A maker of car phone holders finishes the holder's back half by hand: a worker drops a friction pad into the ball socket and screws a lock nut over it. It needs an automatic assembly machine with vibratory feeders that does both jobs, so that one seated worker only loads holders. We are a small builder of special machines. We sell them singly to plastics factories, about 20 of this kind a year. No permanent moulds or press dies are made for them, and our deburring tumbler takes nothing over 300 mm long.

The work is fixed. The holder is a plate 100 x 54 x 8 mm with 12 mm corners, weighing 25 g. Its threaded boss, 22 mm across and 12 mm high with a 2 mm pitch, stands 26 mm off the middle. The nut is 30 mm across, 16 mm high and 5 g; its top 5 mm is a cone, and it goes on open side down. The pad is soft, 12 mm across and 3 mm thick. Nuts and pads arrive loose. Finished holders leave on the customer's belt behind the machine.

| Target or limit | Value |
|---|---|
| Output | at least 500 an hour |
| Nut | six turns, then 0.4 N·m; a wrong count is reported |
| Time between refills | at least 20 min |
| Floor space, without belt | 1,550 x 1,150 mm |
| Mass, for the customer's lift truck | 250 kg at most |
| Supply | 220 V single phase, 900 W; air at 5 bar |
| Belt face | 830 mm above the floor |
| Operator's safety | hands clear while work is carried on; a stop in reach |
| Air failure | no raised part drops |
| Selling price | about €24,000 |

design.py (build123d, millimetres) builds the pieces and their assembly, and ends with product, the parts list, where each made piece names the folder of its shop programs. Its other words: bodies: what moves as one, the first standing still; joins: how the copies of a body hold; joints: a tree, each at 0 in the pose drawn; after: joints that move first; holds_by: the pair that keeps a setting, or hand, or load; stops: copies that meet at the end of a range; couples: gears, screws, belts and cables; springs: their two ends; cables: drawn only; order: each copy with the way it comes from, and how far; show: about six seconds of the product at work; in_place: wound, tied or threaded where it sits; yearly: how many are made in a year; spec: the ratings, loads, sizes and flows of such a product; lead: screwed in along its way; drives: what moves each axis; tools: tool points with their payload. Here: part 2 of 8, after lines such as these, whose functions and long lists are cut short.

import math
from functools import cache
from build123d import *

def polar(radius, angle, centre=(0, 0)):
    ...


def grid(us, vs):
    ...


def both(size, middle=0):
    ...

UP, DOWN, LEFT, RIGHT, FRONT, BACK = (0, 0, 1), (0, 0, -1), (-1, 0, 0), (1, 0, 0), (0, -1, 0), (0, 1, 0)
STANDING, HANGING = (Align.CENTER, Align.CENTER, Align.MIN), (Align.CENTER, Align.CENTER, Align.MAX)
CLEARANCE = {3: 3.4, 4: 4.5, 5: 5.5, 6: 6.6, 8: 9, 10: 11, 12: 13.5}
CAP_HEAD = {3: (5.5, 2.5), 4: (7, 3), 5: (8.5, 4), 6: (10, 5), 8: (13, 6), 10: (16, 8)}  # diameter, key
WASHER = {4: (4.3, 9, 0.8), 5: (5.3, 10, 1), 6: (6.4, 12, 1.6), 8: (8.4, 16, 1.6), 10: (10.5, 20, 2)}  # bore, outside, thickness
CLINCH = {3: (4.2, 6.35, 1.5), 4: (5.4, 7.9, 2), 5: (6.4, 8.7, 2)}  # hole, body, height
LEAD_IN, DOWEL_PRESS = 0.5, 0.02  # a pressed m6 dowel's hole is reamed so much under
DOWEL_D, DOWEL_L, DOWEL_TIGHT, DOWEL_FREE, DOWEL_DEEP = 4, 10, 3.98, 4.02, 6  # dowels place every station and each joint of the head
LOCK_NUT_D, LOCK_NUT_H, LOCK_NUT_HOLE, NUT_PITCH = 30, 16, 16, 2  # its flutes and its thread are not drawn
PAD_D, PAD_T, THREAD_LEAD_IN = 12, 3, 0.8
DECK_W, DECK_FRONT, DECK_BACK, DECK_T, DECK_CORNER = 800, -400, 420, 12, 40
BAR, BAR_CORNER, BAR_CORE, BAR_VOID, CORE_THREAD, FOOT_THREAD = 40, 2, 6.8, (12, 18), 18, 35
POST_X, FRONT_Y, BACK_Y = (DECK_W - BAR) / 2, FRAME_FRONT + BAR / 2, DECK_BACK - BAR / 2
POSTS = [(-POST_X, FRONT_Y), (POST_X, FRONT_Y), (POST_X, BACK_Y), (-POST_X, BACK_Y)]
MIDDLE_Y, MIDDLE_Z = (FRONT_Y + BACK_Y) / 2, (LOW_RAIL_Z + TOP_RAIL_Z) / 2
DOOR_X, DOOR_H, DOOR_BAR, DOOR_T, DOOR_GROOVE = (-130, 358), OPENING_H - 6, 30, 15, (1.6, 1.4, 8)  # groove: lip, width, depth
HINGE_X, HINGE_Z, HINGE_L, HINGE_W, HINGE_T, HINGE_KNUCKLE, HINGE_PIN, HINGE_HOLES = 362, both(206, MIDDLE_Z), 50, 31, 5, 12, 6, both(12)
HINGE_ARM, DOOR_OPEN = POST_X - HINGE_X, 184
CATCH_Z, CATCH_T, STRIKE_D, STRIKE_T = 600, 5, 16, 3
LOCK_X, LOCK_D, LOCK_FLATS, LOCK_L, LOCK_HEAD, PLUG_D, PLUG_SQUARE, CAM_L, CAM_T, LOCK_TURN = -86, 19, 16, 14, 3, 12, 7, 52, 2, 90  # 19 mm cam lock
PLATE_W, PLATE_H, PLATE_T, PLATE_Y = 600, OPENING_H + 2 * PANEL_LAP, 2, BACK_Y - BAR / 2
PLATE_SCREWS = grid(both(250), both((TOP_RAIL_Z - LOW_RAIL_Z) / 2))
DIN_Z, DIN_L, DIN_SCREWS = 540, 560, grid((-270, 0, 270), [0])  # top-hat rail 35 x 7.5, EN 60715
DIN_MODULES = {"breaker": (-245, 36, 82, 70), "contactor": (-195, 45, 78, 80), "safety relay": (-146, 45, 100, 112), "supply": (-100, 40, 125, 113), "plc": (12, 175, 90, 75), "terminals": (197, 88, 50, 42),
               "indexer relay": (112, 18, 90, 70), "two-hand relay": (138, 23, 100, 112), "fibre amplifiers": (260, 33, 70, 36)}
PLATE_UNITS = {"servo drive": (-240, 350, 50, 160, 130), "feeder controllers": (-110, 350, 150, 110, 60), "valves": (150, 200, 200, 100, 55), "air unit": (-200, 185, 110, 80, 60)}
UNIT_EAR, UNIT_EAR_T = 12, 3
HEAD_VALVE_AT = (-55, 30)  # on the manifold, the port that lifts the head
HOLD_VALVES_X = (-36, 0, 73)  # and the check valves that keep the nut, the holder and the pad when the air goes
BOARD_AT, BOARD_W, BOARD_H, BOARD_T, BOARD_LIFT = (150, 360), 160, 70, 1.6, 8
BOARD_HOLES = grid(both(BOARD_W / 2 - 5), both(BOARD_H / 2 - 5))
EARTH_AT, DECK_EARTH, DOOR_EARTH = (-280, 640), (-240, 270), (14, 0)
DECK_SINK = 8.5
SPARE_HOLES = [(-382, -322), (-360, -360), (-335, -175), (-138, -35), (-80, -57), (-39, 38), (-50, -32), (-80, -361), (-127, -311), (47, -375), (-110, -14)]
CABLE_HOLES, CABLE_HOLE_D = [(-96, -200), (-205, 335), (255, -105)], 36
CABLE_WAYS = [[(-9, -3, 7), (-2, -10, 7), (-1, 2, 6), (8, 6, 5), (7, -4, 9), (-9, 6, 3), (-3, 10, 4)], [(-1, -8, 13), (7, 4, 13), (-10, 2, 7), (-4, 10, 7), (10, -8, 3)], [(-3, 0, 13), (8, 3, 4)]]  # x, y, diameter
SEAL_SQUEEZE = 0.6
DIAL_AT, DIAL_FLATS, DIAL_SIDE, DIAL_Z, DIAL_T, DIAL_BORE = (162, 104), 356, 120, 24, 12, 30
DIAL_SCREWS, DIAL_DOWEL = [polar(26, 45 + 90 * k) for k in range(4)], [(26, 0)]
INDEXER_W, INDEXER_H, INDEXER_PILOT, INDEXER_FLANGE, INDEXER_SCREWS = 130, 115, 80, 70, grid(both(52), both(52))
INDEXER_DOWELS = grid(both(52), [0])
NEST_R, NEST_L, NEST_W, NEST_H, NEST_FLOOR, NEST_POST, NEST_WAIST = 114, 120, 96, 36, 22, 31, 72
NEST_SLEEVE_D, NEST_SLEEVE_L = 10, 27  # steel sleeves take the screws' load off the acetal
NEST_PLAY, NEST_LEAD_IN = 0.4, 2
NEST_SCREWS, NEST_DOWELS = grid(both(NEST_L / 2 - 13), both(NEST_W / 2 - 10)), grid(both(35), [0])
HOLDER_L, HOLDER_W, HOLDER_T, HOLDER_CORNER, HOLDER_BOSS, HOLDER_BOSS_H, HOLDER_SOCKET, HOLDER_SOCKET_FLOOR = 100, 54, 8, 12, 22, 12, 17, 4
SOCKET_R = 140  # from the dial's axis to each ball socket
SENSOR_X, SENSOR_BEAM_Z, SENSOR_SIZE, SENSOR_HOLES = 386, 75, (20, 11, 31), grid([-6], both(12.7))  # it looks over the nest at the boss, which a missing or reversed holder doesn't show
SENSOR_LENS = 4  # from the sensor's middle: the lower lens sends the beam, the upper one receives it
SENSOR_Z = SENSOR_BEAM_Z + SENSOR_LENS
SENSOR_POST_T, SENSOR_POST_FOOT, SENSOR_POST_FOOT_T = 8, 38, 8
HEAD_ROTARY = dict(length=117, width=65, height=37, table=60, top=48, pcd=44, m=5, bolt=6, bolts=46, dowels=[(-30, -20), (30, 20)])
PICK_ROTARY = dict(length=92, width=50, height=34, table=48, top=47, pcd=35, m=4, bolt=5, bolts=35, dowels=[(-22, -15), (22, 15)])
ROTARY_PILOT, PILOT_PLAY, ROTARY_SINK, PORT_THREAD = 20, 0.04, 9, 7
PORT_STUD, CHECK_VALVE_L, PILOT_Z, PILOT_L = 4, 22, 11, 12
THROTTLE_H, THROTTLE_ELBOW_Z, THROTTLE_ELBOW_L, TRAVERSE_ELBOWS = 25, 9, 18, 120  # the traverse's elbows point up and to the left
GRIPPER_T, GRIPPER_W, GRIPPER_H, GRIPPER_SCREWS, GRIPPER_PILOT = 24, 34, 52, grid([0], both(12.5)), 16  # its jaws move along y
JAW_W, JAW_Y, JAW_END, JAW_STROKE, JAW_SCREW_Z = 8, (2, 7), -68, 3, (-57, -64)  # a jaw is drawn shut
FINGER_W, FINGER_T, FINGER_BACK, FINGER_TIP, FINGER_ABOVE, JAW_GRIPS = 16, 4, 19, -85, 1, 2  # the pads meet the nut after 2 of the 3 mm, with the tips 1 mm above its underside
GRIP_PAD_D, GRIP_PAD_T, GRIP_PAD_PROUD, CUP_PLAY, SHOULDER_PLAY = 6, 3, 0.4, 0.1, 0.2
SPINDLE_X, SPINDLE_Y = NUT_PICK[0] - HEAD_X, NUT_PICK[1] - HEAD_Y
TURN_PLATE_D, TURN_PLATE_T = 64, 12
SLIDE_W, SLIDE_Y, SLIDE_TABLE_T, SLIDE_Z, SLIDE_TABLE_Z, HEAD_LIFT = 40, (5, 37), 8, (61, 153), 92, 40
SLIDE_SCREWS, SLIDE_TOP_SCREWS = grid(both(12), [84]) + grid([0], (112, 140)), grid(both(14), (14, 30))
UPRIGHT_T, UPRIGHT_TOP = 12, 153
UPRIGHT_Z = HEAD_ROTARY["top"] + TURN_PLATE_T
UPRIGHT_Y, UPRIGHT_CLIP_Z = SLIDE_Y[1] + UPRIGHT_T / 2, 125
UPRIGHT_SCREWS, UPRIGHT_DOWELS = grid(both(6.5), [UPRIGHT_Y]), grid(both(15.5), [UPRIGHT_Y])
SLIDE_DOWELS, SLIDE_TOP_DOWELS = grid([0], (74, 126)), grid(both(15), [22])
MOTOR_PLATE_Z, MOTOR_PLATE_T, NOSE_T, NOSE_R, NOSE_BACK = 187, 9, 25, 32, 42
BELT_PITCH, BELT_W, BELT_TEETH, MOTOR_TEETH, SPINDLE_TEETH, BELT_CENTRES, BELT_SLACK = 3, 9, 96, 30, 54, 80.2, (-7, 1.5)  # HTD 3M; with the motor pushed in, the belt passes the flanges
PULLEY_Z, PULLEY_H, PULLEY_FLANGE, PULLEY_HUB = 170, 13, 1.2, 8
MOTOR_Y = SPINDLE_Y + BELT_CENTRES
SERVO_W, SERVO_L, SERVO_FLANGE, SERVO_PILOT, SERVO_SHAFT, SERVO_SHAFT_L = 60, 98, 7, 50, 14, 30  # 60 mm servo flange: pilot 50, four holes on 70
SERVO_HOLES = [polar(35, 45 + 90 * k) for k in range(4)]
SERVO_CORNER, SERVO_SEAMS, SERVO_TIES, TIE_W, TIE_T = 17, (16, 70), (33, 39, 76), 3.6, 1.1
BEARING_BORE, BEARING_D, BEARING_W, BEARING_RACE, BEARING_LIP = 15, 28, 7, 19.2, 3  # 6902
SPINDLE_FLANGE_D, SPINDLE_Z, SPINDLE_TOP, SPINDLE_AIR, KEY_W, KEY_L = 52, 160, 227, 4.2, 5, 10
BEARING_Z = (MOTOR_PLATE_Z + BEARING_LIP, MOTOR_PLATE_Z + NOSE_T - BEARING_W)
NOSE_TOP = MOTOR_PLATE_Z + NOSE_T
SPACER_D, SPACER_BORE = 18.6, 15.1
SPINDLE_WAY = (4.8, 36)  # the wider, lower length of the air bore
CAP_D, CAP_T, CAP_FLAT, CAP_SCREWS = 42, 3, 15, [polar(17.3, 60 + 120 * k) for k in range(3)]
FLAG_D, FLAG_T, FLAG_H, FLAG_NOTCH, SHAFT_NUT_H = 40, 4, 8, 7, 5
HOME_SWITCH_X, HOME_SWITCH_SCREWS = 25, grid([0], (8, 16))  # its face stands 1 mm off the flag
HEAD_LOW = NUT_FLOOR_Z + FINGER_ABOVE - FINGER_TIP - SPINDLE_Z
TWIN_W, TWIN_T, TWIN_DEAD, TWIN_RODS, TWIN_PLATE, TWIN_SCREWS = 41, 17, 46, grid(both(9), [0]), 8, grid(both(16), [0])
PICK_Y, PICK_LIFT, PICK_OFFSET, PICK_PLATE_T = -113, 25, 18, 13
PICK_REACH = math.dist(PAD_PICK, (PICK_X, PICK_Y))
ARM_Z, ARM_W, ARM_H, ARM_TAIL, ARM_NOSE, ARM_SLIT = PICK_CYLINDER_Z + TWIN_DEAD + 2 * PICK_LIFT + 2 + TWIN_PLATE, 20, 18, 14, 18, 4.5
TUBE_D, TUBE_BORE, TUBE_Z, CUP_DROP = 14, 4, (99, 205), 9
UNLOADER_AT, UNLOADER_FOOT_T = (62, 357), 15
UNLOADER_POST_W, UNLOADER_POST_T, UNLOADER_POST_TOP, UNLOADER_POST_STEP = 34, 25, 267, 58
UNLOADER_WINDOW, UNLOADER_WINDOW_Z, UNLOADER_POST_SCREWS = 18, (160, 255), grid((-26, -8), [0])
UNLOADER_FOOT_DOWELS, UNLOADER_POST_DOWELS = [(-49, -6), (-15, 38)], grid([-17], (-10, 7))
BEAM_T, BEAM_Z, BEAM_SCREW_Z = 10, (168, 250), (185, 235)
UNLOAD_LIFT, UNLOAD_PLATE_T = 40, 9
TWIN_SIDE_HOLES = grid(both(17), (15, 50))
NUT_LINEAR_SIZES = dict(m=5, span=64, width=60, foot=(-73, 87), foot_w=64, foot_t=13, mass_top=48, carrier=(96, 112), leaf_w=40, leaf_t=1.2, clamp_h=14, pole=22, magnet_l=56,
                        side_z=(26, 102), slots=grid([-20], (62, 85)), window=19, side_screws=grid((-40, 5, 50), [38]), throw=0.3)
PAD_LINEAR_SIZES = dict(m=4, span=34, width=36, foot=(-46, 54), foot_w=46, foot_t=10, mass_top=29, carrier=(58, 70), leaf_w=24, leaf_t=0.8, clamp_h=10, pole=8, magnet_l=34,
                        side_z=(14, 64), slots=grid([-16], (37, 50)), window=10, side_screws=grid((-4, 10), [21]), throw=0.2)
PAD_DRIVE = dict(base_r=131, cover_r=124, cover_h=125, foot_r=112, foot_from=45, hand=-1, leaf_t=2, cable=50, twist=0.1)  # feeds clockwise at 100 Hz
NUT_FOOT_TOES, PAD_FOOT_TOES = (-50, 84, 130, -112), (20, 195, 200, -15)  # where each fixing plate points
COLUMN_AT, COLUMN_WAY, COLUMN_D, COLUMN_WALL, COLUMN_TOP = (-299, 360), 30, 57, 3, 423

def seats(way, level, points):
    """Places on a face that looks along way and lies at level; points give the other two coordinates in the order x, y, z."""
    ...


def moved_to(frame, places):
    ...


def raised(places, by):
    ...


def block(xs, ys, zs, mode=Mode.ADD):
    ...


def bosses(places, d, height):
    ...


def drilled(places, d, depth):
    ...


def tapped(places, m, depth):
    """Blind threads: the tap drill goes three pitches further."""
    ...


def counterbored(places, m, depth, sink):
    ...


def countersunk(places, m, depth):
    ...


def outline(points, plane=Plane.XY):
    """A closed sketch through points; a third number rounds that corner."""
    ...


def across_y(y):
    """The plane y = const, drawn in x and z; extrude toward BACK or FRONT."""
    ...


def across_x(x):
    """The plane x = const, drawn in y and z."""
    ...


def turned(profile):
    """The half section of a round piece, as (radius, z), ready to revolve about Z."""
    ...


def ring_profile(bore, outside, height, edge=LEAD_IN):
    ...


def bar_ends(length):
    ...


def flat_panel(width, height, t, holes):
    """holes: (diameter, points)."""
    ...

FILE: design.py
@cache
def make_barrel_nut():
    with BuildPart() as nut:
        with BuildSketch():
            RegularPolygon(LOCK_D / 2 + 1.5, 6, major_radius=False)
            Circle(LOCK_D / 2, mode=Mode.SUBTRACT)
        extrude(amount=-3)
    return nut.part


def hinge_leaf(side, knuckle_z):
    back = HINGE_KNUCKLE / 2
    with BuildPart() as leaf:
        with BuildSketch(across_y(back)):
            with Locations((side * (HINGE_W + back + 0.3) / 2, 0)):
                RectangleRounded(HINGE_W - back - 0.3, HINGE_L, 3)
        extrude(amount=HINGE_T)
        block((0, side * 10), (back - HINGE_T, back - 0.2), knuckle_z)
        bosses([Pos(0, 0, knuckle_z[0])], HINGE_KNUCKLE, knuckle_z[1] - knuckle_z[0])
        countersunk(seats(FRONT, back - HINGE_T, grid([side * HINGE_ARM], HINGE_HOLES)), 5, HINGE_T)
    return leaf.part


@cache
def make_hinge_frame_leaf():
    with BuildPart() as leaf:
        add(hinge_leaf(1, (-HINGE_L / 2, -8.05)))
        add(hinge_leaf(1, (8.05, HINGE_L / 2)))
        Cylinder(HINGE_PIN / 2, HINGE_L)
    return leaf.part


@cache
def make_hinge_door_leaf():
    with BuildPart() as leaf:
        add(hinge_leaf(-1, both(8)))
        Hole(HINGE_PIN / 2 + 0.04)
    return leaf.part


CATCH_SCREWS = seats(RIGHT, CATCH_T, grid([0], both(22)))
CATCH_FACE = DOOR_T + STRIKE_T - BAR / 2


@cache
def make_door_catch():
    # It holds the unlocked door shut; the door has no handle, and is pulled open by the key.
    with BuildPart() as catch:
        block((0, CATCH_T), (-3, 12), both(30))
        block((0, 24), (CATCH_FACE, 12), both(14))
        block((1.5, 24), (-3, CATCH_FACE), both(14), Mode.SUBTRACT)
        block((0, 1.5), (-7, -3), both(30))
        drilled(CATCH_SCREWS, CLEARANCE[5], CATCH_T)
    return catch.part


@cache
def make_door_strike():
    with BuildPart() as strike:
        Cylinder(STRIKE_D / 2, STRIKE_T, align=STANDING)
        countersunk([Pos(0, 0, STRIKE_T)], 4, STRIKE_T)
    return strike.part


def unit_ears(name):
    return grid([0], both(PLATE_UNITS[name][3] / 2 + UNIT_EAR / 2))


def from_plate_middle(x, z, points):
    return [(x + u, z + v - MIDDLE_Z) for u, v in points]


PLATE_NUTS = {4: from_plate_middle(0, DIN_Z, DIN_SCREWS) + from_plate_middle(*EARTH_AT, [(0, 0)]) + [p for name, (x, z, *_) in PLATE_UNITS.items() for p in from_plate_middle(x, z, unit_ears(name))],
              3: from_plate_middle(*BOARD_AT, BOARD_HOLES)}


@cache
def make_mounting_plate():
    return flat_panel(PLATE_W, PLATE_H, PLATE_T, [(CLEARANCE[5], PLATE_SCREWS), *[(CLINCH[m][0], points) for m, points in PLATE_NUTS.items()]])


@cache
def make_din_rail():
    half = [(12.5, 1), (12.5, 7.5), (17.5, 7.5), (17.5, 6.5), (13.5, 6.5), (13.5, 0)]
    with BuildPart() as din:
        extrude(outline(half + [(-u, v) for u, v in half[::-1]], Plane.YZ), DIN_L / 2, both=True)
        drilled(seats(UP, 1, DIN_SCREWS), CLEARANCE[4], 1)
    return din.part


def din_module(name, poles):
    """A stepped case that clips on the rail, with a row of screw terminals on each shoulder."""
    _, w, h, depth = DIN_MODULES[name]
    with BuildPart() as module:
        block(both(w / 2), both(h / 2), (4, 0.7 * depth))
        block(both(w / 2), both(0.3 * h), (4, depth))
        block(both(w), both(17.5), (6.5, 7.5), Mode.SUBTRACT)
        block(both(w), both(16), (0, 6.5), Mode.SUBTRACT)
        drilled(seats(UP, 0.7 * depth, grid([w * ((k + 0.5) / poles - 0.5) for k in range(poles)], both(0.4 * h))), 4.6, 3)
    return module.part


@cache
def make_breaker():
    return din_module("breaker", 2)


@cache
def make_contactor():
    return din_module("contactor", 4)


@cache
def make_safety_relay():
    return din_module("safety relay", 6)


@cache
def make_two_hand_relay():
    return din_module("two-hand relay", 3)


@cache
def make_power_supply():
    return din_module("supply", 4)


@cache
def make_plc():
    return din_module("plc", 30)


@cache
def make_terminal_row():
    return din_module("terminals", 16)


@cache
def make_indexer_relay():
    return din_module("indexer relay", 2)


@cache
def make_fibre_amplifiers():
    return din_module("fibre amplifiers", 3)


def plate_unit(name, sections):
    """A case with two fixing ears, parted into like sections."""
    _, _, w, h, depth = PLATE_UNITS[name]
    with BuildPart() as unit:
        block(both(w / 2), both(h / 2), (0, depth))
        block(both(10), both(h / 2 + UNIT_EAR), (0, UNIT_EAR_T))
        for k in range(1, sections):
            block(both(1, w * (k / sections - 0.5)), both(h), (depth / 2, depth), Mode.SUBTRACT)
        drilled(seats(UP, UNIT_EAR_T, unit_ears(name)), CLEARANCE[4], UNIT_EAR_T)
    return unit.part


@cache
def make_servo_drive():
    return plate_unit("servo drive", 2)


@cache
def make_feeder_controllers():
    return plate_unit("feeder controllers", 3)


HEAD_VALVE_PORT = seats(UP, PLATE_UNITS["valves"][4], [HEAD_VALVE_AT])[0]


@cache
def make_valve_manifold():
    with BuildPart() as manifold:
        add(plate_unit("valves", 11))
        for x in HOLD_VALVES_X:
            block(both(7, x), (5, 35), (PLATE_UNITS["valves"][4], PLATE_UNITS["valves"][4] + 15))
        drilled([HEAD_VALVE_PORT], 5, PORT_THREAD)
    return manifold.part


@cache
def make_air_unit():
    return plate_unit("air unit", 2)


@cache
def make_valve_board():
    return flat_panel(BOARD_W, BOARD_H, BOARD_T, [(3.2, BOARD_HOLES)])


@cache
def make_board_spacer():
    with BuildPart() as spacer:
        Cylinder(3, BOARD_LIFT, align=STANDING)
        Hole(1.6)
    return spacer.part


@cache
def make_earth_lug():
    with BuildPart() as lug:
        Cylinder(4.5, 1, align=STANDING)
        block((3, 12), both(2), (0, 1))
        block((9, 20), both(2.5), (0, 5))
        Hole(2.15)
    return lug.part


def flat(places):
    return [tuple(place.position)[:2] for place in places]


def station_dowels():
    """A pair for each station: head, pick arm, unloader."""
    return [[station * Pos(*p) for p in points] for station, points in ((HEAD_BASE, HEAD_ROTARY["dowels"]), (PICK_BASE, PICK_ROTARY["dowels"]), (UNLOADER, UNLOADER_FOOT_DOWELS))]


def deck_threads():
    """Tapped holes, by size: where each station is screwed down."""
    return {
        4: flat(moved_to(PAD_LINEAR, linear_bolts(PAD_LINEAR_SIZES)) + moved_to(CONTROLLER, CONTROLLER_SCREWS) + CABLE_CLIPS),
        5: flat(moved_to(NUT_LINEAR, linear_bolts(NUT_LINEAR_SIZES)) + moved_to(PICK_BASE, rotary_bolts(PICK_ROTARY)) + moved_to(SENSOR_POST, SENSOR_POST_SCREWS)),
        6: SPARE_HOLES + flat(moved_to(HEAD_BASE, rotary_bolts(HEAD_ROTARY)) + moved_to(UNLOADER, UNLOADER_FOOT_SCREWS) + moved_to(COLUMN, COLUMN_FOOT_SCREWS)),
        8: flat(moved_to(PAD_STAND, foot_bolts(PAD_DRIVE, PAD_FOOT_TOES))),
    }


DECK_SCREWS = POSTS + grid([0], (FRONT_Y, BACK_Y)) + [(DIAL_AT[0] + x, DIAL_AT[1] + y) for x, y in INDEXER_SCREWS]


@cache
def make_table_top():
    w = DECK_W / 2
    with BuildPart() as top:
        extrude(outline([(-w, DECK_FRONT, DECK_CORNER), (w, DECK_FRONT, DECK_CORNER), (w, DECK_BACK, 3), (-w, DECK_BACK, 3)]), DECK_T, dir=DOWN)
        counterbored(seats(UP, 0, DECK_SCREWS), 8, DECK_T, DECK_SINK)
        drilled(seats(UP, 0, [DIAL_AT]), INDEXER_PILOT + 0.4, DECK_T)
        drilled(seats(UP, 0, CABLE_HOLES), CABLE_HOLE_D, DECK_T)
        drilled(seats(UP, 0, [COLUMN_AT]), COLUMN_WAY, DECK_T)
        tapped(seats(DOWN, -DECK_T, [DECK_EARTH]), 4, 7.5)
        drilled(seats(UP, 0, flat(sum(station_dowels(), []))), DOWEL_TIGHT, DECK_T)
        drilled(moved_to(Pos(*DIAL_AT), seats(UP, 0, INDEXER_DOWELS)), 6 - DOWEL_PRESS, DECK_T)
        for m, points in deck_threads().items():
            drilled(seats(UP, 0, points), m, DECK_T)
    return top.part


def captive_shaft(d, top, play=0):
    """The shaft and thrust collar of a bought rotary unit, below top; with play, their room in its case."""
    r = d / 2 + play
    return turned([(0, top), (r, top), (r, top - 12 + play), (r + 4, top - 12 + play), (r + 4, top - 20 - play), (0, top - 20 - play)])


INDEXER_TAPS = seats(UP, -DECK_T, INDEXER_SCREWS)
DIAL_TAPS = seats(UP, DIAL_Z, DIAL_SCREWS)


@cache
def make_indexer_case():
    w, bottom = INDEXER_W / 2, -DECK_T - INDEXER_H
    with BuildPart() as case:
        with BuildSketch(Plane.XY.offset(bottom)):
            RectangleRounded(INDEXER_W, INDEXER_W, 8)
        extrude(amount=INDEXER_H)
        bosses([Pos(0, 0, -DECK_T)], INDEXER_PILOT, DECK_T)
        block((-w - 60, -w), (-75, 15), (bottom + 5, bottom + 95))  # gear head
        bosses(seats(LEFT, -w - 60, [(-30, bottom + 50)]), 88, 120)  # motor
        block((w, w + 25), (-50, -10), (bottom + 30, bottom + 70))  # dwell switch
        revolve(captive_shaft(45, 0, 0.03), mode=Mode.SUBTRACT)
        tapped(INDEXER_TAPS, 8, 16)
        drilled(seats(UP, -DECK_T, INDEXER_DOWELS), 6, 9)
    return case.part


@cache
def make_indexer_flange():
    with BuildPart() as flange:
        revolve(captive_shaft(45, 0))
        Cylinder(22.5, 2, align=STANDING)
        bosses([Pos(0, 0, 2)], INDEXER_FLANGE, DIAL_Z - 2)
        bosses([Pos(0, 0, DIAL_Z)], DIAL_BORE - 0.03, 8)
        chamfer(flange.edges().sort_by(Axis.Z)[-1], LEAD_IN)
        tapped(DIAL_TAPS, 6, 12)
        drilled(seats(UP, DIAL_Z, DIAL_DOWEL), 5, 10)
    return flange.part


NESTS = [Rot(0, 0, 90 * k) * Pos(NEST_R, 0, 0) for k in range(4)]


@cache
def make_dial():
    a, b = DIAL_FLATS / 2, DIAL_SIDE / 2
    with BuildPart() as dial:
        extrude(outline([(a, -b), (a, b), (b, a), (-b, a), (-a, b), (-a, -b), (-b, -a), (b, -a)]), DIAL_T, dir=UP)
        Hole(DIAL_BORE / 2)
        counterbored(seats(UP, DIAL_T, DIAL_SCREWS), 6, DIAL_T, 7)
        drilled(seats(UP, DIAL_T, DIAL_DOWEL), 5 - DOWEL_PRESS, DIAL_T)
        for nest in NESTS:
            drilled(moved_to(nest, seats(UP, DIAL_T, NEST_SCREWS)), 6, DIAL_T)
            drilled(moved_to(nest, seats(UP, DIAL_T, NEST_DOWELS)), 5 - DOWEL_PRESS, DIAL_T)
    return dial.part


@cache
def make_nest():
    gap = NEST_L - 2 * NEST_POST
    with BuildPart() as nest:
        with BuildSketch():
            RectangleRounded(NEST_L, NEST_W, 3)
            with Locations(*grid([0], both(NEST_WAIST / 2 + 15))):
                RectangleRounded(gap, 30, 5.5, mode=Mode.SUBTRACT)
        extrude(amount=NEST_H)
        with BuildSketch(Plane.XY.offset(NEST_FLOOR)):
            RectangleRounded(HOLDER_L + NEST_PLAY, HOLDER_W + NEST_PLAY, HOLDER_CORNER)
            Rectangle(gap, NEST_W)
        extrude(amount=NEST_H, mode=Mode.SUBTRACT)
        with BuildSketch(Plane.XY.offset(NEST_H - NEST_LEAD_IN)):
            RectangleRounded(HOLDER_L + NEST_PLAY, HOLDER_W + NEST_PLAY, HOLDER_CORNER)
        extrude(amount=NEST_LEAD_IN, taper=-45, mode=Mode.SUBTRACT)
        drilled(seats(UP, NEST_H, NEST_SCREWS), NEST_SLEEVE_D + 0.1, NEST_H)
        drilled(seats(UP, NEST_H, NEST_SCREWS), WASHER[6][1] + 1, NEST_H - NEST_SLEEVE_L)
        drilled(seats(UP, NEST_FLOOR, NEST_DOWELS), 5, NEST_FLOOR)
    return nest.part


@cache
def make_nest_sleeve():
    return plain_ring(CLEARANCE[6], NEST_SLEEVE_D, NEST_SLEEVE_L, 0.2)


@cache
def make_holder():
    with BuildPart() as holder:
        with BuildSketch():
            RectangleRounded(HOLDER_L, HOLDER_W, HOLDER_CORNER)
        extrude(amount=HOLDER_T)
        fillet(holder.edges().group_by(Axis.Z)[-1], 3)
        bosses([Pos(SOCKET_R - NEST_R, 0, HOLDER_T)], HOLDER_BOSS, HOLDER_BOSS_H)
        chamfer(holder.edges().sort_by(Axis.Z)[-1], THREAD_LEAD_IN)
        drilled([Pos(SOCKET_R - NEST_R, 0, HOLDER_T + HOLDER_BOSS_H)], HOLDER_SOCKET, HOLDER_T + HOLDER_BOSS_H - HOLDER_SOCKET_FLOOR)
    return holder.part


SENSOR_POST_SCREWS, SENSOR_SCREWS = seats(UP, SENSOR_POST_FOOT_T, grid([0], (18, 31))), seats(FRONT, -SENSOR_SIZE[1], [(x, z + SENSOR_Z) for x, z in SENSOR_HOLES])


@cache
def make_sensor_post():
    top = SENSOR_Z + SENSOR_SIZE[2] / 2 + 2
    with BuildPart() as post:
        extrude(outline([(0, 0), (SENSOR_POST_FOOT, 0), (SENSOR_POST_FOOT, SENSOR_POST_FOOT_T), (SENSOR_POST_T, SENSOR_POST_FOOT_T, 5.5), (SENSOR_POST_T, top), (0, top)], Plane.YZ), SENSOR_SIZE[0] / 2, both=True)
        drilled(SENSOR_POST_SCREWS, CLEARANCE[5], SENSOR_POST_FOOT_T)
        drilled(raised(SENSOR_SCREWS, -SENSOR_SIZE[1]), 3, SENSOR_POST_T)
    return post.part


@cache
def make_holder_sensor():
    length, width, height = SENSOR_SIZE
    with BuildPart() as sensor:
        block(both(length / 2), (-width, 0), both(height / 2, SENSOR_Z))
        drilled(seats(LEFT, -length / 2, grid([-width / 2], both(SENSOR_LENS, SENSOR_Z))), 7, 0.5)  # lenses
        drilled(SENSOR_SCREWS, 3.2, width)
    return sensor.part


@cache
def make_lock_nut():
    r, bore, hole = LOCK_NUT_D / 2, HOLDER_BOSS / 2 + 0.1, LOCK_NUT_HOLE / 2
    with BuildPart() as nut:
        revolve(turned([(bore, THREAD_LEAD_IN), (bore + THREAD_LEAD_IN, 0), (r, 0), (r, 11, 3), (r - 5, LOCK_NUT_H), (hole, LOCK_NUT_H), (hole, HOLDER_BOSS_H + 0.5), (bore, HOLDER_BOSS_H + 0.5)]))
    return nut.part


@cache
def make_friction_pad():
    with BuildPart() as pad:
        Cylinder(PAD_D / 2, PAD_T, align=STANDING)
    return pad.part


@cache
def make_grommet():
    r, barb = CABLE_HOLE_D / 2, -DECK_T - 0.2
    with BuildPart() as grommet:
        revolve(turned([(r - 2, barb - 2.5), (r - 0.5, barb - 2.5), (r + 0.5, barb), (r - 0.1, barb), (r - 0.1, 0), (r + 2, 0), (r + 2, 1.5), (r - 2, 1.5)]))
        with Locations((0, 0, -2)), PolarLocations(r, 8):
            Box(8, 1.5, DECK_T + 1, align=HANGING, mode=Mode.SUBTRACT)
    return grommet.part


def cable_seal(ways):
    """A split rubber insert: it shuts a grommet round its cables, so that nothing falls into the cabinet. It is drawn free; the grommet squeezes it."""
    with BuildPart() as seal:
        bosses([Pos(0, 0, -DECK_T + 2)], CABLE_HOLE_D - 4 + 2 * SEAL_SQUEEZE, DECK_T - 2)
        for x, y, d in ways:
            drilled([Pos(x, y, 0)], d, DECK_T)
    return seal.part


@cache
def make_front_cable_seal():
    return cable_seal(CABLE_WAYS[0])


@cache
def make_rear_cable_seal():
    return cable_seal(CABLE_WAYS[1])


@cache
def make_side_cable_seal():
    return cable_seal(CABLE_WAYS[2])


def rotary_bolts(size):
    return seats(UP, size["height"], grid(both(size["bolts"]), [0]))


def rotary_taps(size):
    return [polar(size["pcd"] / 2, 45 + 90 * k) for k in range(4)]


def rotary_dowel(size):
    return [polar(size["pcd"] / 2, 180)]


def rotary_case(size):
    a, w, h = size["length"] / 2, size["width"] / 2, size["height"]
    with BuildPart() as case:
        block(both(a), both(w), (0, h))
        chamfer(case.edges().filter_by(Axis.X), 1.5)
        for side in (-1, 1):
            block(both(0.2, side * (a - 7)), both(w), (h - 0.5, h), Mode.SUBTRACT)  # the end covers' seams
        bosses(seats(LEFT, -a, grid(both(w - 6), (6, h - 6))), 7, 2)  # cover screws
        bosses(seats(RIGHT, a, grid(both(w / 2), [h / 2])), 10, 10)  # throttled ports
        revolve(captive_shaft(ROTARY_PILOT, h, 0.03), mode=Mode.SUBTRACT)
        counterbored(rotary_bolts(size), size["bolt"], h, ROTARY_SINK)
        drilled(seats(DOWN, 0, size["dowels"]), DOWEL_D, DOWEL_DEEP)
    return case.part


def rotary_table(size):
    h, top = size["height"], size["top"]
    with BuildPart() as table:
        revolve(captive_shaft(ROTARY_PILOT, h))
        bosses([Pos(0, 0, h)], ROTARY_PILOT, top - h + 3)
        chamfer(table.edges().sort_by(Axis.Z)[-1], LEAD_IN)
        bosses([Pos(0, 0, h + 0.5)], size["table"], top - h - 0.5)
        drilled(seats(UP, top, rotary_taps(size)), size["m"], 9)
        drilled(seats(UP, top, rotary_dowel(size)), DOWEL_D, DOWEL_DEEP)
    return table.part


@cache
def make_head_rotary_case():
    return rotary_case(HEAD_ROTARY)


@cache
def make_head_rotary_table():
    return rotary_table(HEAD_ROTARY)


@cache
def make_turn_plate():
    back = SLIDE_Y[1] + UPRIGHT_T
    with BuildPart() as plate:
        with BuildSketch() as shape:
            Circle(TURN_PLATE_D / 2)
            Rectangle(SLIDE_W, back, align=(Align.CENTER, Align.MIN))
            fillet(shape.vertices().filter_by_position(Axis.Y, 10, back - 10), 6)
        extrude(amount=TURN_PLATE_T)
        Hole((ROTARY_PILOT + PILOT_PLAY) / 2)
        counterbored(seats(UP, TURN_PLATE_T, rotary_taps(HEAD_ROTARY)), 5, TURN_PLATE_T, 7)
        counterbored(seats(DOWN, 0, UPRIGHT_SCREWS), 5, TURN_PLATE_T, 6)
        drilled(seats(UP, TURN_PLATE_T, rotary_dowel(HEAD_ROTARY) + UPRIGHT_DOWELS), DOWEL_TIGHT, TURN_PLATE_T)
    return plate.part


UPRIGHT_CLIP = seats(LEFT, -SLIDE_W / 2, [(UPRIGHT_Y, UPRIGHT_CLIP_Z)])[0] * Rot(0, 0, 90)


@cache
def make_head_upright():
    back = SLIDE_Y[1] + UPRIGHT_T
    with BuildPart() as upright:
        block(both(SLIDE_W / 2), (SLIDE_Y[1], back), (UPRIGHT_Z, UPRIGHT_TOP))
        counterbored(seats(BACK, back, SLIDE_SCREWS), 5, UPRIGHT_T, 6)
        tapped(seats(DOWN, UPRIGHT_Z, UPRIGHT_SCREWS), 5, 12)
        drilled(seats(DOWN, UPRIGHT_Z, UPRIGHT_DOWELS), DOWEL_FREE, DOWEL_DEEP)
        drilled(seats(BACK, back, SLIDE_DOWELS), DOWEL_TIGHT, UPRIGHT_T)
        tapped([UPRIGHT_CLIP], 4, 9)
    return upright.part


def pistons(points, z, rod, bore, length, stroke=0, play=0):
    """Rods that rise from pistons at z; with stroke and play, their room in a bought cylinder's case."""
    mode = Mode.SUBTRACT if play else Mode.ADD
    with Locations(*[(x, y, z) for x, y in points]):
        Cylinder(bore / 2 + play, 8 + stroke, align=STANDING, mode=mode)
        Cylinder(rod / 2 + play, length, align=STANDING, mode=mode)


SLIDE_BORES, SLIDE_PISTON_Z = grid(both(10), [SLIDE_Y[1] - 13]), 96
SLIDE_LIFT_PORT = seats(LEFT, -SLIDE_W / 2, [(SLIDE_BORES[0][1], SLIDE_PISTON_Z - 7)])[0]

SLIDE_BACK_TAPS, SLIDE_TOP_TAPS = seats(BACK, SLIDE_Y[1], SLIDE_SCREWS), seats(UP, MOTOR_PLATE_Z, SLIDE_TOP_SCREWS)


@cache
def make_slide_case():
    face = SLIDE_Y[0] + SLIDE_TABLE_T
    with BuildPart() as case:
        block(both(SLIDE_W / 2), (face + 0.5, SLIDE_Y[1]), SLIDE_Z)
        block(both(6), (face - 4, face + 0.5), SLIDE_Z)  # guide rail
        bosses(seats(LEFT, -SLIDE_W / 2, [(SLIDE_BORES[0][1], SLIDE_Z[1] - 12)]), 9, 10)  # the upper port's silencer
        drilled([SLIDE_LIFT_PORT], 5, PORT_STUD)
        drilled(seats(FRONT, face, grid(both(13), [SLIDE_Z[0] + 22])), 7, 3)
        pistons(SLIDE_BORES, SLIDE_PISTON_Z, 6, 12, 70, HEAD_LIFT, 0.03)
        drilled(SLIDE_BACK_TAPS, 5, 12)
        drilled(seats(BACK, SLIDE_Y[1], SLIDE_DOWELS), DOWEL_D, DOWEL_DEEP)
    return case.part


@cache
def make_slide_table():
    face, end = SLIDE_Y[0] + SLIDE_TABLE_T, SLIDE_Z[1] + 1 - HEAD_LOW
    with BuildPart() as table:
        block(both(SLIDE_W / 2), (SLIDE_Y[0], face), (SLIDE_TABLE_Z, MOTOR_PLATE_Z))
        block(both(6.03), (face - 4.03, face), (SLIDE_TABLE_Z, end), Mode.SUBTRACT)
        block(both(SLIDE_W / 2), SLIDE_Y, (end, MOTOR_PLATE_Z))
        pistons(SLIDE_BORES, SLIDE_PISTON_Z - HEAD_LOW, 6, 12, SLIDE_Z[1] + 2 - SLIDE_PISTON_Z)
        drilled(seats(FRONT, SLIDE_Y[0], [(-13, 120), (-13, 136), (4, 121), (12, 127)]), 4.2, 3)
        drilled(seats(FRONT, SLIDE_Y[0], [(11, 113)]), 8, 3)
        drilled(SLIDE_TOP_TAPS, 5, 10)
        drilled(seats(UP, MOTOR_PLATE_Z, SLIDE_TOP_DOWELS), DOWEL_D, DOWEL_DEEP)
    return table.part


@cache
def make_motor_plate():
    """Drawn from its underside. The motor's slots tension the belt."""
    left, right, back = SPINDLE_X - NOSE_R, SPINDLE_X + NOSE_R, SLIDE_Y[1]
    tail = outline([(left, SPINDLE_Y), (right, SPINDLE_Y), (right, 8, 6), (SLIDE_W / 2 + 2, back, 4), (-SLIDE_W / 2, back, 3), (-SLIDE_W / 2, SLIDE_Y[0] + 2, 3), (left, -8, 12)])
    nose = Pos(SPINDLE_X, SPINDLE_Y, NOSE_T)
    with BuildPart() as plate:
        extrude(tail, MOTOR_PLATE_T, dir=UP)
        block((left, right), (SPINDLE_Y, SPINDLE_Y + NOSE_BACK), (0, NOSE_T))
        bosses([Pos(SPINDLE_X, SPINDLE_Y, 0)], 2 * NOSE_R, NOSE_T)
        drilled([nose], BEARING_D, NOSE_T - BEARING_LIP)
        drilled([nose], BEARING_D - 4, NOSE_T)
        chamfer(plate.edges().filter_by(GeomType.CIRCLE).group_by(Axis.Z)[-1].sort_by(SortBy.RADIUS)[0], 0.3)
        with BuildSketch():
            with Locations((SPINDLE_X, MOTOR_Y + sum(BELT_SLACK) / 2)):
                SlotCenterToCenter(BELT_SLACK[1] - BELT_SLACK[0], SERVO_PILOT + 0.2, 90)
                with Locations(*SERVO_HOLES):
                    SlotCenterToCenter(BELT_SLACK[1] - BELT_SLACK[0], CLEARANCE[5], 90)
        extrude(amount=MOTOR_PLATE_T, mode=Mode.SUBTRACT)
        drilled(seats(UP, MOTOR_PLATE_T, SLIDE_TOP_SCREWS), CLEARANCE[5], MOTOR_PLATE_T)
        drilled(seats(UP, MOTOR_PLATE_T, SLIDE_TOP_DOWELS), DOWEL_TIGHT, MOTOR_PLATE_T)
        tapped([nose * Pos(*p) for p in CAP_SCREWS] + [nose * Pos(HOME_SWITCH_X + x, y) for x, y in HOME_SWITCH_SCREWS], 3, 8)
    return plate.part


@cache
def make_servo_case():
    w, cut = SERVO_W / 2, SERVO_CORNER
    body = outline([(sx * a, sy * b, 3) for sx, sy, order in ((1, 1, 1), (-1, 1, -1), (-1, -1, 1), (1, -1, -1)) for a, b in ((w, w - cut), (w - cut / 2 - 3, w - cut + 4), (w - cut + 4, w - cut / 2 - 3), (w - cut, w))[::order]])
    with BuildPart() as case:
        with BuildSketch():
            RectangleRounded(SERVO_W, SERVO_W, 5)
        extrude(amount=SERVO_FLANGE)
        extrude(body, SERVO_L - 8, dir=UP)
        with BuildSketch(*[Plane.XY.offset(z) for z in SERVO_SEAMS]):
            Rectangle(2 * SERVO_W, 2 * SERVO_W)
            add(scale(body, 0.97, mode=Mode.PRIVATE), mode=Mode.SUBTRACT)
        extrude(amount=0.6, mode=Mode.SUBTRACT)
        with Locations((0, 0, SERVO_L - 8)):
            Cone(27, 24, 6, align=STANDING)  # encoder cover
        bosses([Pos(0, 0, SERVO_L - 2)], 36, 2)
        block((-w - 10, -w), both(9), (SERVO_L - 50, SERVO_L - 12))  # power and encoder sockets
        bosses([Pos(0, 0, -3)], SERVO_PILOT, 3)
        revolve(captive_shaft(SERVO_SHAFT, 22, 0.03), mode=Mode.SUBTRACT)
        drilled([Pos(0, 0, 22)], SERVO_SHAFT + 0.06, 25)
        drilled(seats(UP, SERVO_FLANGE, SERVO_HOLES), CLEARANCE[5], SERVO_FLANGE)
    return case.part


@cache
def make_servo_tie():
    """Round the servo and the cables on its left."""
    w, flat_end = SERVO_W / 2, SERVO_W / 2 - SERVO_CORNER
    half = [(w, flat_end), (flat_end, w), (-flat_end, w), (-w - 11, 10)]
    inside = outline([(x, y, 3) for x, y in half] + [(x, -y, 3) for x, y in half[::-1]])
    with BuildPart() as tie:
        with BuildSketch():
            offset(inside, TIE_T)
            add(inside, mode=Mode.SUBTRACT)
        extrude(amount=TIE_W)
        block((w, w + 5), both(3), (-0.7, TIE_W + 0.7))  # head
    return tie.part


@cache
def make_servo_shaft():
    with BuildPart() as shaft:
        revolve(captive_shaft(SERVO_SHAFT, 22))
        bosses([Pos(0, 0, -SERVO_SHAFT_L)], SERVO_SHAFT, SERVO_SHAFT_L + 10)
        block((0, SERVO_SHAFT / 2 + 2), both(KEY_W / 2), (4 - SERVO_SHAFT_L, -6))  # its key
    return shaft.part


def pitch_radius(teeth):
    return teeth * BELT_PITCH / 2 / math.pi


def pulley(teeth, bore, hub):
    outside = pitch_radius(teeth) - 0.38
    groove = outline([(0.3, 1), (-1.28, 0.92, 0.85), (-1.28, -0.92, 0.85), (0.3, -1)])
    with BuildPart() as wheel:
        with BuildSketch():
            Circle(outside)
            with PolarLocations(outside, teeth):
                add(groove, mode=Mode.SUBTRACT)
        extrude(amount=PULLEY_H)
        bosses([Pos(), Pos(0, 0, PULLEY_H - PULLEY_FLANGE)], 2 * outside + 5, PULLEY_FLANGE)
        if hub:
            bosses([Pos(0, 0, PULLEY_H)], 25, hub)
            drilled(seats(BACK, 12.5, [(0, PULLEY_H + hub / 2)]), 4, 12.5)
        Hole(bore / 2)
        block((0, bore / 2 + 2.3), both(KEY_W / 2), (0, PULLEY_H + hub), Mode.SUBTRACT)
    return wheel.part


@cache
def make_motor_pulley():
    return pulley(MOTOR_TEETH, SERVO_SHAFT, PULLEY_HUB)


@cache
def make_spindle_pulley():
    return pulley(SPINDLE_TEETH, BEARING_BORE, 0)


@cache
def make_timing_belt():
    """Drawn from the land between its teeth to its back."""
    lean = math.degrees(math.asin((pitch_radius(SPINDLE_TEETH) - pitch_radius(MOTOR_TEETH)) / BELT_CENTRES))
    with BuildPart() as belt:
        with BuildSketch():
            for grow, mode in ((0.8, Mode.ADD), (-0.38, Mode.SUBTRACT)):
                big, small = pitch_radius(SPINDLE_TEETH) + grow, pitch_radius(MOTOR_TEETH) + grow
                Circle(big, mode=mode)
                with Locations((0, BELT_CENTRES)):
                    Circle(small, mode=mode)
                Polygon(polar(big, lean), polar(small, lean, (0, BELT_CENTRES)), polar(small, 180 - lean, (0, BELT_CENTRES)), polar(big, 180 - lean), align=None, mode=mode)
        extrude(amount=BELT_W / 2, both=True)
    return belt.part


SPINDLE_THREAD = (NOSE_TOP + FLAG_H - SPINDLE_Z, SPINDLE_TOP - SPINDLE_Z)  # M15 x 1
KEY_Z = PULLEY_Z + PULLEY_H / 2 + 0.5 - SPINDLE_Z


@cache
def make_spindle():
    """Hollow: the gripper's air runs down its bore."""
    r, flange, pilot, shoulder, (relief, top) = BEARING_BORE / 2, SPINDLE_FLANGE_D / 2, GRIPPER_PILOT / 2 - 0.01, PULLEY_Z - SPINDLE_Z, SPINDLE_THREAD
    with BuildPart() as spindle:
        revolve(turned([(0, -2), (pilot - LEAD_IN, -2), (pilot, LEAD_IN - 2), (pilot, 0), (flange - 1, 0), (flange, 1), (flange, shoulder - 1), (flange - 1, shoulder), (r, shoulder),
                        (r, relief - 2), (r - 0.8, relief - 2), (r - 0.8, relief), (r, relief), (r, top - 0.8), (r - 0.8, top), (0, top)]))
        Hole(SPINDLE_AIR / 2)
        drilled(seats(DOWN, -2, [(0, 0)]), *SPINDLE_WAY)
        drilled([Pos(0, 0, top)], 5, PORT_THREAD)
        counterbored(seats(UP, shoulder, GRIPPER_SCREWS), 4, shoulder, 5)
        with BuildSketch(across_x(r - 3)):
            with Locations((0, KEY_Z)):
                SlotOverall(KEY_L, KEY_W, 90)
        extrude(amount=4, mode=Mode.SUBTRACT)
    return spindle.part


@cache
def make_spindle_key():
    with BuildPart() as key:
        with BuildSketch():
            SlotOverall(KEY_L - 0.1, KEY_W - 0.02, 90)
        extrude(amount=KEY_W)
    return key.part


def plain_ring(bore, outside, height, edge=0.3):
    with BuildPart() as ring:
        revolve(turned(ring_profile(bore, outside, height, edge)))
    return ring.part


@cache
def make_bearing_inner_ring():
    return plain_ring(BEARING_BORE, BEARING_RACE, BEARING_W, 0.1)


@cache
def make_bearing_outer_ring():
    return plain_ring(BEARING_RACE + 0.1, BEARING_D, BEARING_W)


@cache
def make_pulley_spacer():
    return plain_ring(SPACER_BORE, SPACER_D, BEARING_Z[0] - PULLEY_Z - PULLEY_H)


@cache
def make_inner_spacer():
    return plain_ring(SPACER_BORE, SPACER_D, BEARING_Z[1] - BEARING_Z[0] - BEARING_W)


@cache
def make_outer_spacer():
    return plain_ring(BEARING_D - 4, BEARING_D - 0.1, BEARING_Z[1] - BEARING_Z[0] - BEARING_W)


@cache
def make_bearing_cap():
    """Its flat keeps it out of the home switch's field."""
    with BuildPart() as cap:
        Cylinder(CAP_D / 2, CAP_T, align=STANDING)
        Hole(BEARING_D / 2 - 1.7)
        block((CAP_FLAT, CAP_D), both(CAP_D), (0, CAP_T), Mode.SUBTRACT)
        countersunk(seats(UP, CAP_T, CAP_SCREWS), 3, CAP_T)
    return cap.part


@cache
def make_home_flag():
    bore, hub, rim = SPACER_BORE / 2, SPACER_D / 2, FLAG_D / 2
    with BuildPart() as flag:
        revolve(turned([(bore, 0), (hub, 0), (hub, FLAG_H - FLAG_T), (rim, FLAG_H - FLAG_T), (rim, FLAG_H), (bore, FLAG_H)]))
        with BuildSketch():
            with Locations((-rim, 0)):
                SlotOverall(2 * FLAG_NOTCH, FLAG_NOTCH)
        extrude(amount=FLAG_H, mode=Mode.SUBTRACT)
    return flag.part


@cache
def make_shaft_nut():
    with BuildPart() as nut:
        revolve(turned([(7.5, 0), (10.5, 0), (12.5, 1.2), (12.5, SHAFT_NUT_H), (7.5, SHAFT_NUT_H)]))
        with PolarLocations(12.5, 4):
            Box(4, 4, 3 * SHAFT_NUT_H, mode=Mode.SUBTRACT)
    return nut.part


@cache
def make_home_switch():
    with BuildPart() as switch:
        block(both(4), (-5, 21), (0, FLAG_H))
        drilled(seats(UP, FLAG_H, HOME_SWITCH_SCREWS), CLEARANCE[3], FLAG_H)
    return switch.part


def air_fitting(m, height):
    """A push-in fitting for 4 mm tube."""
    with BuildPart() as fitting:
        with BuildSketch():
            RegularPolygon(5, 6, major_radius=False)
        extrude(amount=4)
        revolve(turned([(0, -4), (m / 2, -4), (m / 2, 0), (4.9, 0), (4.9, height - 2), (3, height - 2), (3, height - 1), (4, height - 1), (4, height), (0, height)]))
        Hole(1.25)
        drilled([Pos(0, 0, height)], 4.2, 12)
    return fitting.part


@cache
def make_air_fitting():
    return air_fitting(5, 16)


@cache
def make_rotary_fitting():
    return air_fitting(5, 26)


@cache
def make_check_valve():
    """It shuts a cylinder's lifting port when the main air, which pilots it, goes."""
    with BuildPart() as valve:
        add(air_fitting(5, CHECK_VALVE_L))
        bosses(seats(RIGHT, 3, [(0, PILOT_Z)]), 8, PILOT_L - 3)
    return valve.part


@cache
def make_air_throttle():
    """Its needle meters the air that leaves the port; air goes in freely. The elbow swivels, and takes a 4 mm tube."""
    with BuildPart() as throttle:
        with BuildSketch():
            RegularPolygon(4, 6, major_radius=False)
        extrude(amount=THROTTLE_H - 8)
        revolve(turned([(0, -PORT_STUD), (2.5, -PORT_STUD), (2.5, 0), (4.9, 0), (4.9, 14), (1.5, 14), (1.5, THROTTLE_H - 4), (3, THROTTLE_H - 4), (3, THROTTLE_H), (0, THROTTLE_H)]))
        bosses(seats(RIGHT, 0, [(0, THROTTLE_ELBOW_Z)]), 9, THROTTLE_ELBOW_L)
        drilled(seats(RIGHT, THROTTLE_ELBOW_L, [(0, THROTTLE_ELBOW_Z)]), 4.2, 12)
        drilled(seats(RIGHT, THROTTLE_ELBOW_L, [(0, THROTTLE_ELBOW_Z)]), 2, THROTTLE_ELBOW_L)
        drilled(seats(DOWN, -PORT_STUD, [(0, 0)]), 2.5, PORT_STUD + THROTTLE_ELBOW_Z + 2)
    return throttle.part


@cache
def make_port_seal():
    with BuildPart() as seal:
        Torus(3.25, 0.75)
    return seal.part


GRIPPER_TAPS = seats(UP, 0, GRIPPER_SCREWS)
JAW_TAPS = seats(BACK, JAW_Y[1], grid([0], JAW_SCREW_Z))


def jaw_slider(ys, play=0):
    mode = Mode.SUBTRACT if play else Mode.ADD
    block(both(JAW_W / 2 + play), ys, (-GRIPPER_H, 4 - GRIPPER_H), mode)
    block(both(JAW_W / 2 + 2 + play), ys, (3 - GRIPPER_H - play, 7 - GRIPPER_H + play), mode)


@cache
def make_gripper_case():
    with BuildPart() as case:
        block(both(GRIPPER_T / 2), both(GRIPPER_W / 2), (-GRIPPER_H, 0))
        chamfer(case.edges().filter_by(Axis.Z), 1)
        for side in (-1, 1):
            block(both(2), both(2, side * GRIPPER_W / 2), (14 - GRIPPER_H, -12), Mode.SUBTRACT)  # switch grooves
            block(both(4), both(1, side * GRIPPER_W / 2), (-GRIPPER_H, 14 - GRIPPER_H), Mode.SUBTRACT)
            drilled(seats((0, side, 0), side * GRIPPER_W / 2, grid(both(8), [16 - GRIPPER_H])), 3.4, 4)
            jaw_slider((side * JAW_Y[0], side * (JAW_Y[1] + JAW_STROKE)), 0.03)
        drilled([Pos()], GRIPPER_PILOT, 2)
        drilled([Pos()], 8, 3.2)  # seat of the port's O-ring
        drilled([Pos()], SPINDLE_AIR, 10)
        drilled(GRIPPER_TAPS, 4, 9)
    return case.part


@cache
def make_gripper_jaw():
    with BuildPart() as jaw:
        jaw_slider(JAW_Y)
        block(both(JAW_W / 2), JAW_Y, (JAW_END, -GRIPPER_H))
        drilled(JAW_TAPS, 3, JAW_Y[1] - JAW_Y[0])
    return jaw.part


FINGER_FACE = LOCK_NUT_D / 2 + JAW_GRIPS - JAW_STROKE + GRIP_PAD_PROUD
GRIP_PAD_SEAT = seats(FRONT, FINGER_FACE, [(0, FINGER_TIP + 4.5)])


@cache
def make_finger():
    """Its hollow centres the nut and its shoulder bears on the nut's top; two pads at 30 N drive it with 0.7 N m. The tip turns inside the nest's walls."""
    hollow, shoulder = LOCK_NUT_D / 2 + CUP_PLAY, FINGER_TIP - FINGER_ABOVE + LOCK_NUT_H + SHOULDER_PLAY
    with BuildPart() as finger:
        block(both(FINGER_W / 2), (JAW_Y[1], FINGER_BACK), (FINGER_TIP, -GRIPPER_H - 0.5))
        drilled([Pos(0, FINGER_FACE - hollow, shoulder)], 2 * hollow, shoulder - FINGER_TIP)
        drilled(raised(JAW_TAPS, FINGER_T), CLEARANCE[3], FINGER_T)
        drilled(raised(JAW_TAPS, FINGER_BACK - JAW_Y[1]), CAP_HEAD[3][0] + 0.5, FINGER_BACK - JAW_Y[1] - FINGER_T)
        drilled(raised(GRIP_PAD_SEAT, GRIP_PAD_PROUD), GRIP_PAD_D - 0.3, GRIP_PAD_T)
    return finger.part


@cache
def make_grip_pad():
    with BuildPart() as pad:
        Cylinder(GRIP_PAD_D / 2, GRIP_PAD_T, align=HANGING)
    return pad.part


def open_jaws(gripper):
    return [gripper * Rot(0, 0, a) * Pos(0, JAW_STROKE, 0) for a in (0, 180)]


@cache
def make_pick_rotary_case():
    return rotary_case(PICK_ROTARY)


@cache
def make_pick_rotary_table():
    return rotary_table(PICK_ROTARY)


TWIN_END_TAPS, TWIN_PISTON_Z = seats(DOWN, 0, TWIN_SCREWS), 16
PICK_PORTS, UNLOAD_PORTS = (24, TWIN_DEAD + PICK_LIFT - 10), (TWIN_DEAD + UNLOAD_LIFT - 10, 24)  # the port that lifts, and the other


def lift_port(ports):
    return seats(LEFT, -TWIN_W / 2, [(0, ports[0])])[0]


def twin_case(stroke, ports):
    length = TWIN_DEAD + stroke
    with BuildPart() as case:
        block(both(TWIN_W / 2), both(TWIN_T / 2), (0, length))
        chamfer(case.edges().filter_by(Axis.Z), 1)
        for x in both(5):
            block(both(1.5, x), (TWIN_T / 2 - 2, TWIN_T / 2), (0, length), Mode.SUBTRACT)  # switch grooves
        bosses(seats(BACK, TWIN_T / 2 - 2, [(TWIN_RODS[1][0], ports[1])]), 9, 10)  # throttled port
        drilled([lift_port(ports)], 5, PORT_STUD)
        pistons(TWIN_RODS, TWIN_PISTON_Z, 6, 10, length, stroke, 0.03)
        drilled(TWIN_END_TAPS, 4, 9)
        drilled(seats(BACK, TWIN_T / 2, TWIN_SIDE_HOLES), CLEARANCE[3], TWIN_T)
    return case.part


def twin_plate_taps(stroke):
    return seats(UP, TWIN_DEAD + stroke + 2 + TWIN_PLATE, TWIN_SCREWS)


def twin_rods(stroke):
    """Drawn in."""
    plate = TWIN_DEAD + stroke + 2
    with BuildPart() as rods:
        block(both(TWIN_W / 2), both(TWIN_T / 2 - 1), (plate, plate + TWIN_PLATE))
        pistons(TWIN_RODS, TWIN_PISTON_Z, 6, 10, plate - TWIN_PISTON_Z)
        drilled(twin_plate_taps(stroke), 4, TWIN_PLATE)
    return rods.part


@cache
def make_pick_cylinder_case():
    return twin_case(PICK_LIFT, PICK_PORTS)


@cache
def make_pick_cylinder_rods():
    return twin_rods(PICK_LIFT)


PICK_CYLINDER_SCREWS = [(PICK_OFFSET + x, y) for x, y in TWIN_SCREWS]


@cache
def make_pick_plate():
    with BuildPart() as plate:
        with BuildSketch() as shape:
            Circle(PICK_ROTARY["table"] / 2)
            with Locations((PICK_OFFSET + 1, 0)):
                RectangleRounded(TWIN_W, TWIN_T + 1, 3)
            fillet(shape.vertices().filter_by_position(Axis.X, 15, 25), 6)
        extrude(amount=PICK_PLATE_T)
        drilled(seats(DOWN, 0, [(0, 0)]), ROTARY_PILOT + PILOT_PLAY, 3.5)
        counterbored(seats(UP, PICK_PLATE_T, rotary_taps(PICK_ROTARY)), 4, PICK_PLATE_T, 8)
        counterbored(seats(DOWN, 0, PICK_CYLINDER_SCREWS), 4, PICK_PLATE_T, 8)
        drilled(seats(DOWN, 0, rotary_dowel(PICK_ROTARY)), DOWEL_TIGHT, PICK_PLATE_T)
    return plate.part


ARM_CLAMP = seats(BACK, ARM_W / 2, [(PICK_REACH + TUBE_D / 2 + 5, ARM_H / 2)])


@cache
def make_pick_arm():
    with BuildPart() as arm:
        block((-ARM_TAIL, PICK_REACH + ARM_NOSE), both(ARM_W / 2), (0, ARM_H))
        drilled([Pos(PICK_REACH, 0, ARM_H)], TUBE_D, ARM_H)
        block((PICK_REACH, PICK_REACH + ARM_NOSE), both(ARM_SLIT / 2), (0, ARM_H), Mode.SUBTRACT)
        counterbored(seats(UP, ARM_H, PICK_CYLINDER_SCREWS), 4, ARM_H, 5)
        counterbored(ARM_CLAMP, 4, ARM_W / 2, 3)
        drilled(ARM_CLAMP, 4, ARM_W)
    return arm.part


@cache
def make_vacuum_tube():
    length = TUBE_Z[1] - TUBE_Z[0]
    with BuildPart() as tube:
        Cylinder(TUBE_D / 2, length, align=STANDING)
        chamfer(tube.edges().filter_by(GeomType.CIRCLE), LEAD_IN)
        Hole(TUBE_BORE / 2)
        tapped(bar_ends(length), 5, PORT_THREAD)
    return tube.part


@cache
def make_suction_cup():
    with BuildPart() as cup:
        revolve(turned([(1, 4), (2.5, 4), (2.5, 0), (5.5, 0), (5.5, -5), (3.5, -6), (5, -CUP_DROP), (4.3, -CUP_DROP), (1, -7)]))
    return cup.part


UNLOADER_FOOT_SCREWS = seats(UP, UNLOADER_FOOT_T, grid((-56, -42), (-25, 12)))


@cache
def make_unloader_foot():
    with BuildPart() as foot:
        extrude(outline([(-67, -36), (-22, -36), (0, -16), (0, 50), (-67, 50)]), UNLOADER_FOOT_T, dir=UP)
        counterbored(UNLOADER_FOOT_SCREWS, 6, UNLOADER_FOOT_T, 5)
        counterbored(seats(DOWN, 0, UNLOADER_POST_SCREWS), 6, UNLOADER_FOOT_T, 7)
        drilled(seats(UP, UNLOADER_FOOT_T, UNLOADER_FOOT_DOWELS), DOWEL_FREE, UNLOADER_FOOT_T)
        drilled(seats(UP, UNLOADER_FOOT_T, UNLOADER_POST_DOWELS), DOWEL_TIGHT, UNLOADER_FOOT_T)
    return foot.part


WINDOW_WALL = (UNLOADER_POST_W - UNLOADER_WINDOW) / 2


@cache
def make_unloader_post():
    w, t = UNLOADER_POST_W, UNLOADER_POST_T / 2
    with BuildPart() as post:
        block((-w, 0), both(t), (UNLOADER_FOOT_T, UNLOADER_POST_TOP))
        block((-w, 0), (-t - 3, t), (UNLOADER_FOOT_T, UNLOADER_POST_STEP))
        with BuildSketch(across_y(0)):
            with Locations((-w / 2, sum(UNLOADER_WINDOW_Z) / 2)):
                RectangleRounded(UNLOADER_WINDOW, UNLOADER_WINDOW_Z[1] - UNLOADER_WINDOW_Z[0], 5.5)
        extrude(amount=t, both=True, mode=Mode.SUBTRACT)
        counterbored(seats(LEFT, -w, grid([0], BEAM_SCREW_Z)), 6, w, w - WINDOW_WALL)
        tapped(seats(DOWN, UNLOADER_FOOT_T, UNLOADER_POST_SCREWS), 6, 14)
        drilled(seats(DOWN, UNLOADER_FOOT_T, UNLOADER_POST_DOWELS), DOWEL_FREE, DOWEL_DEEP)
    return post.part
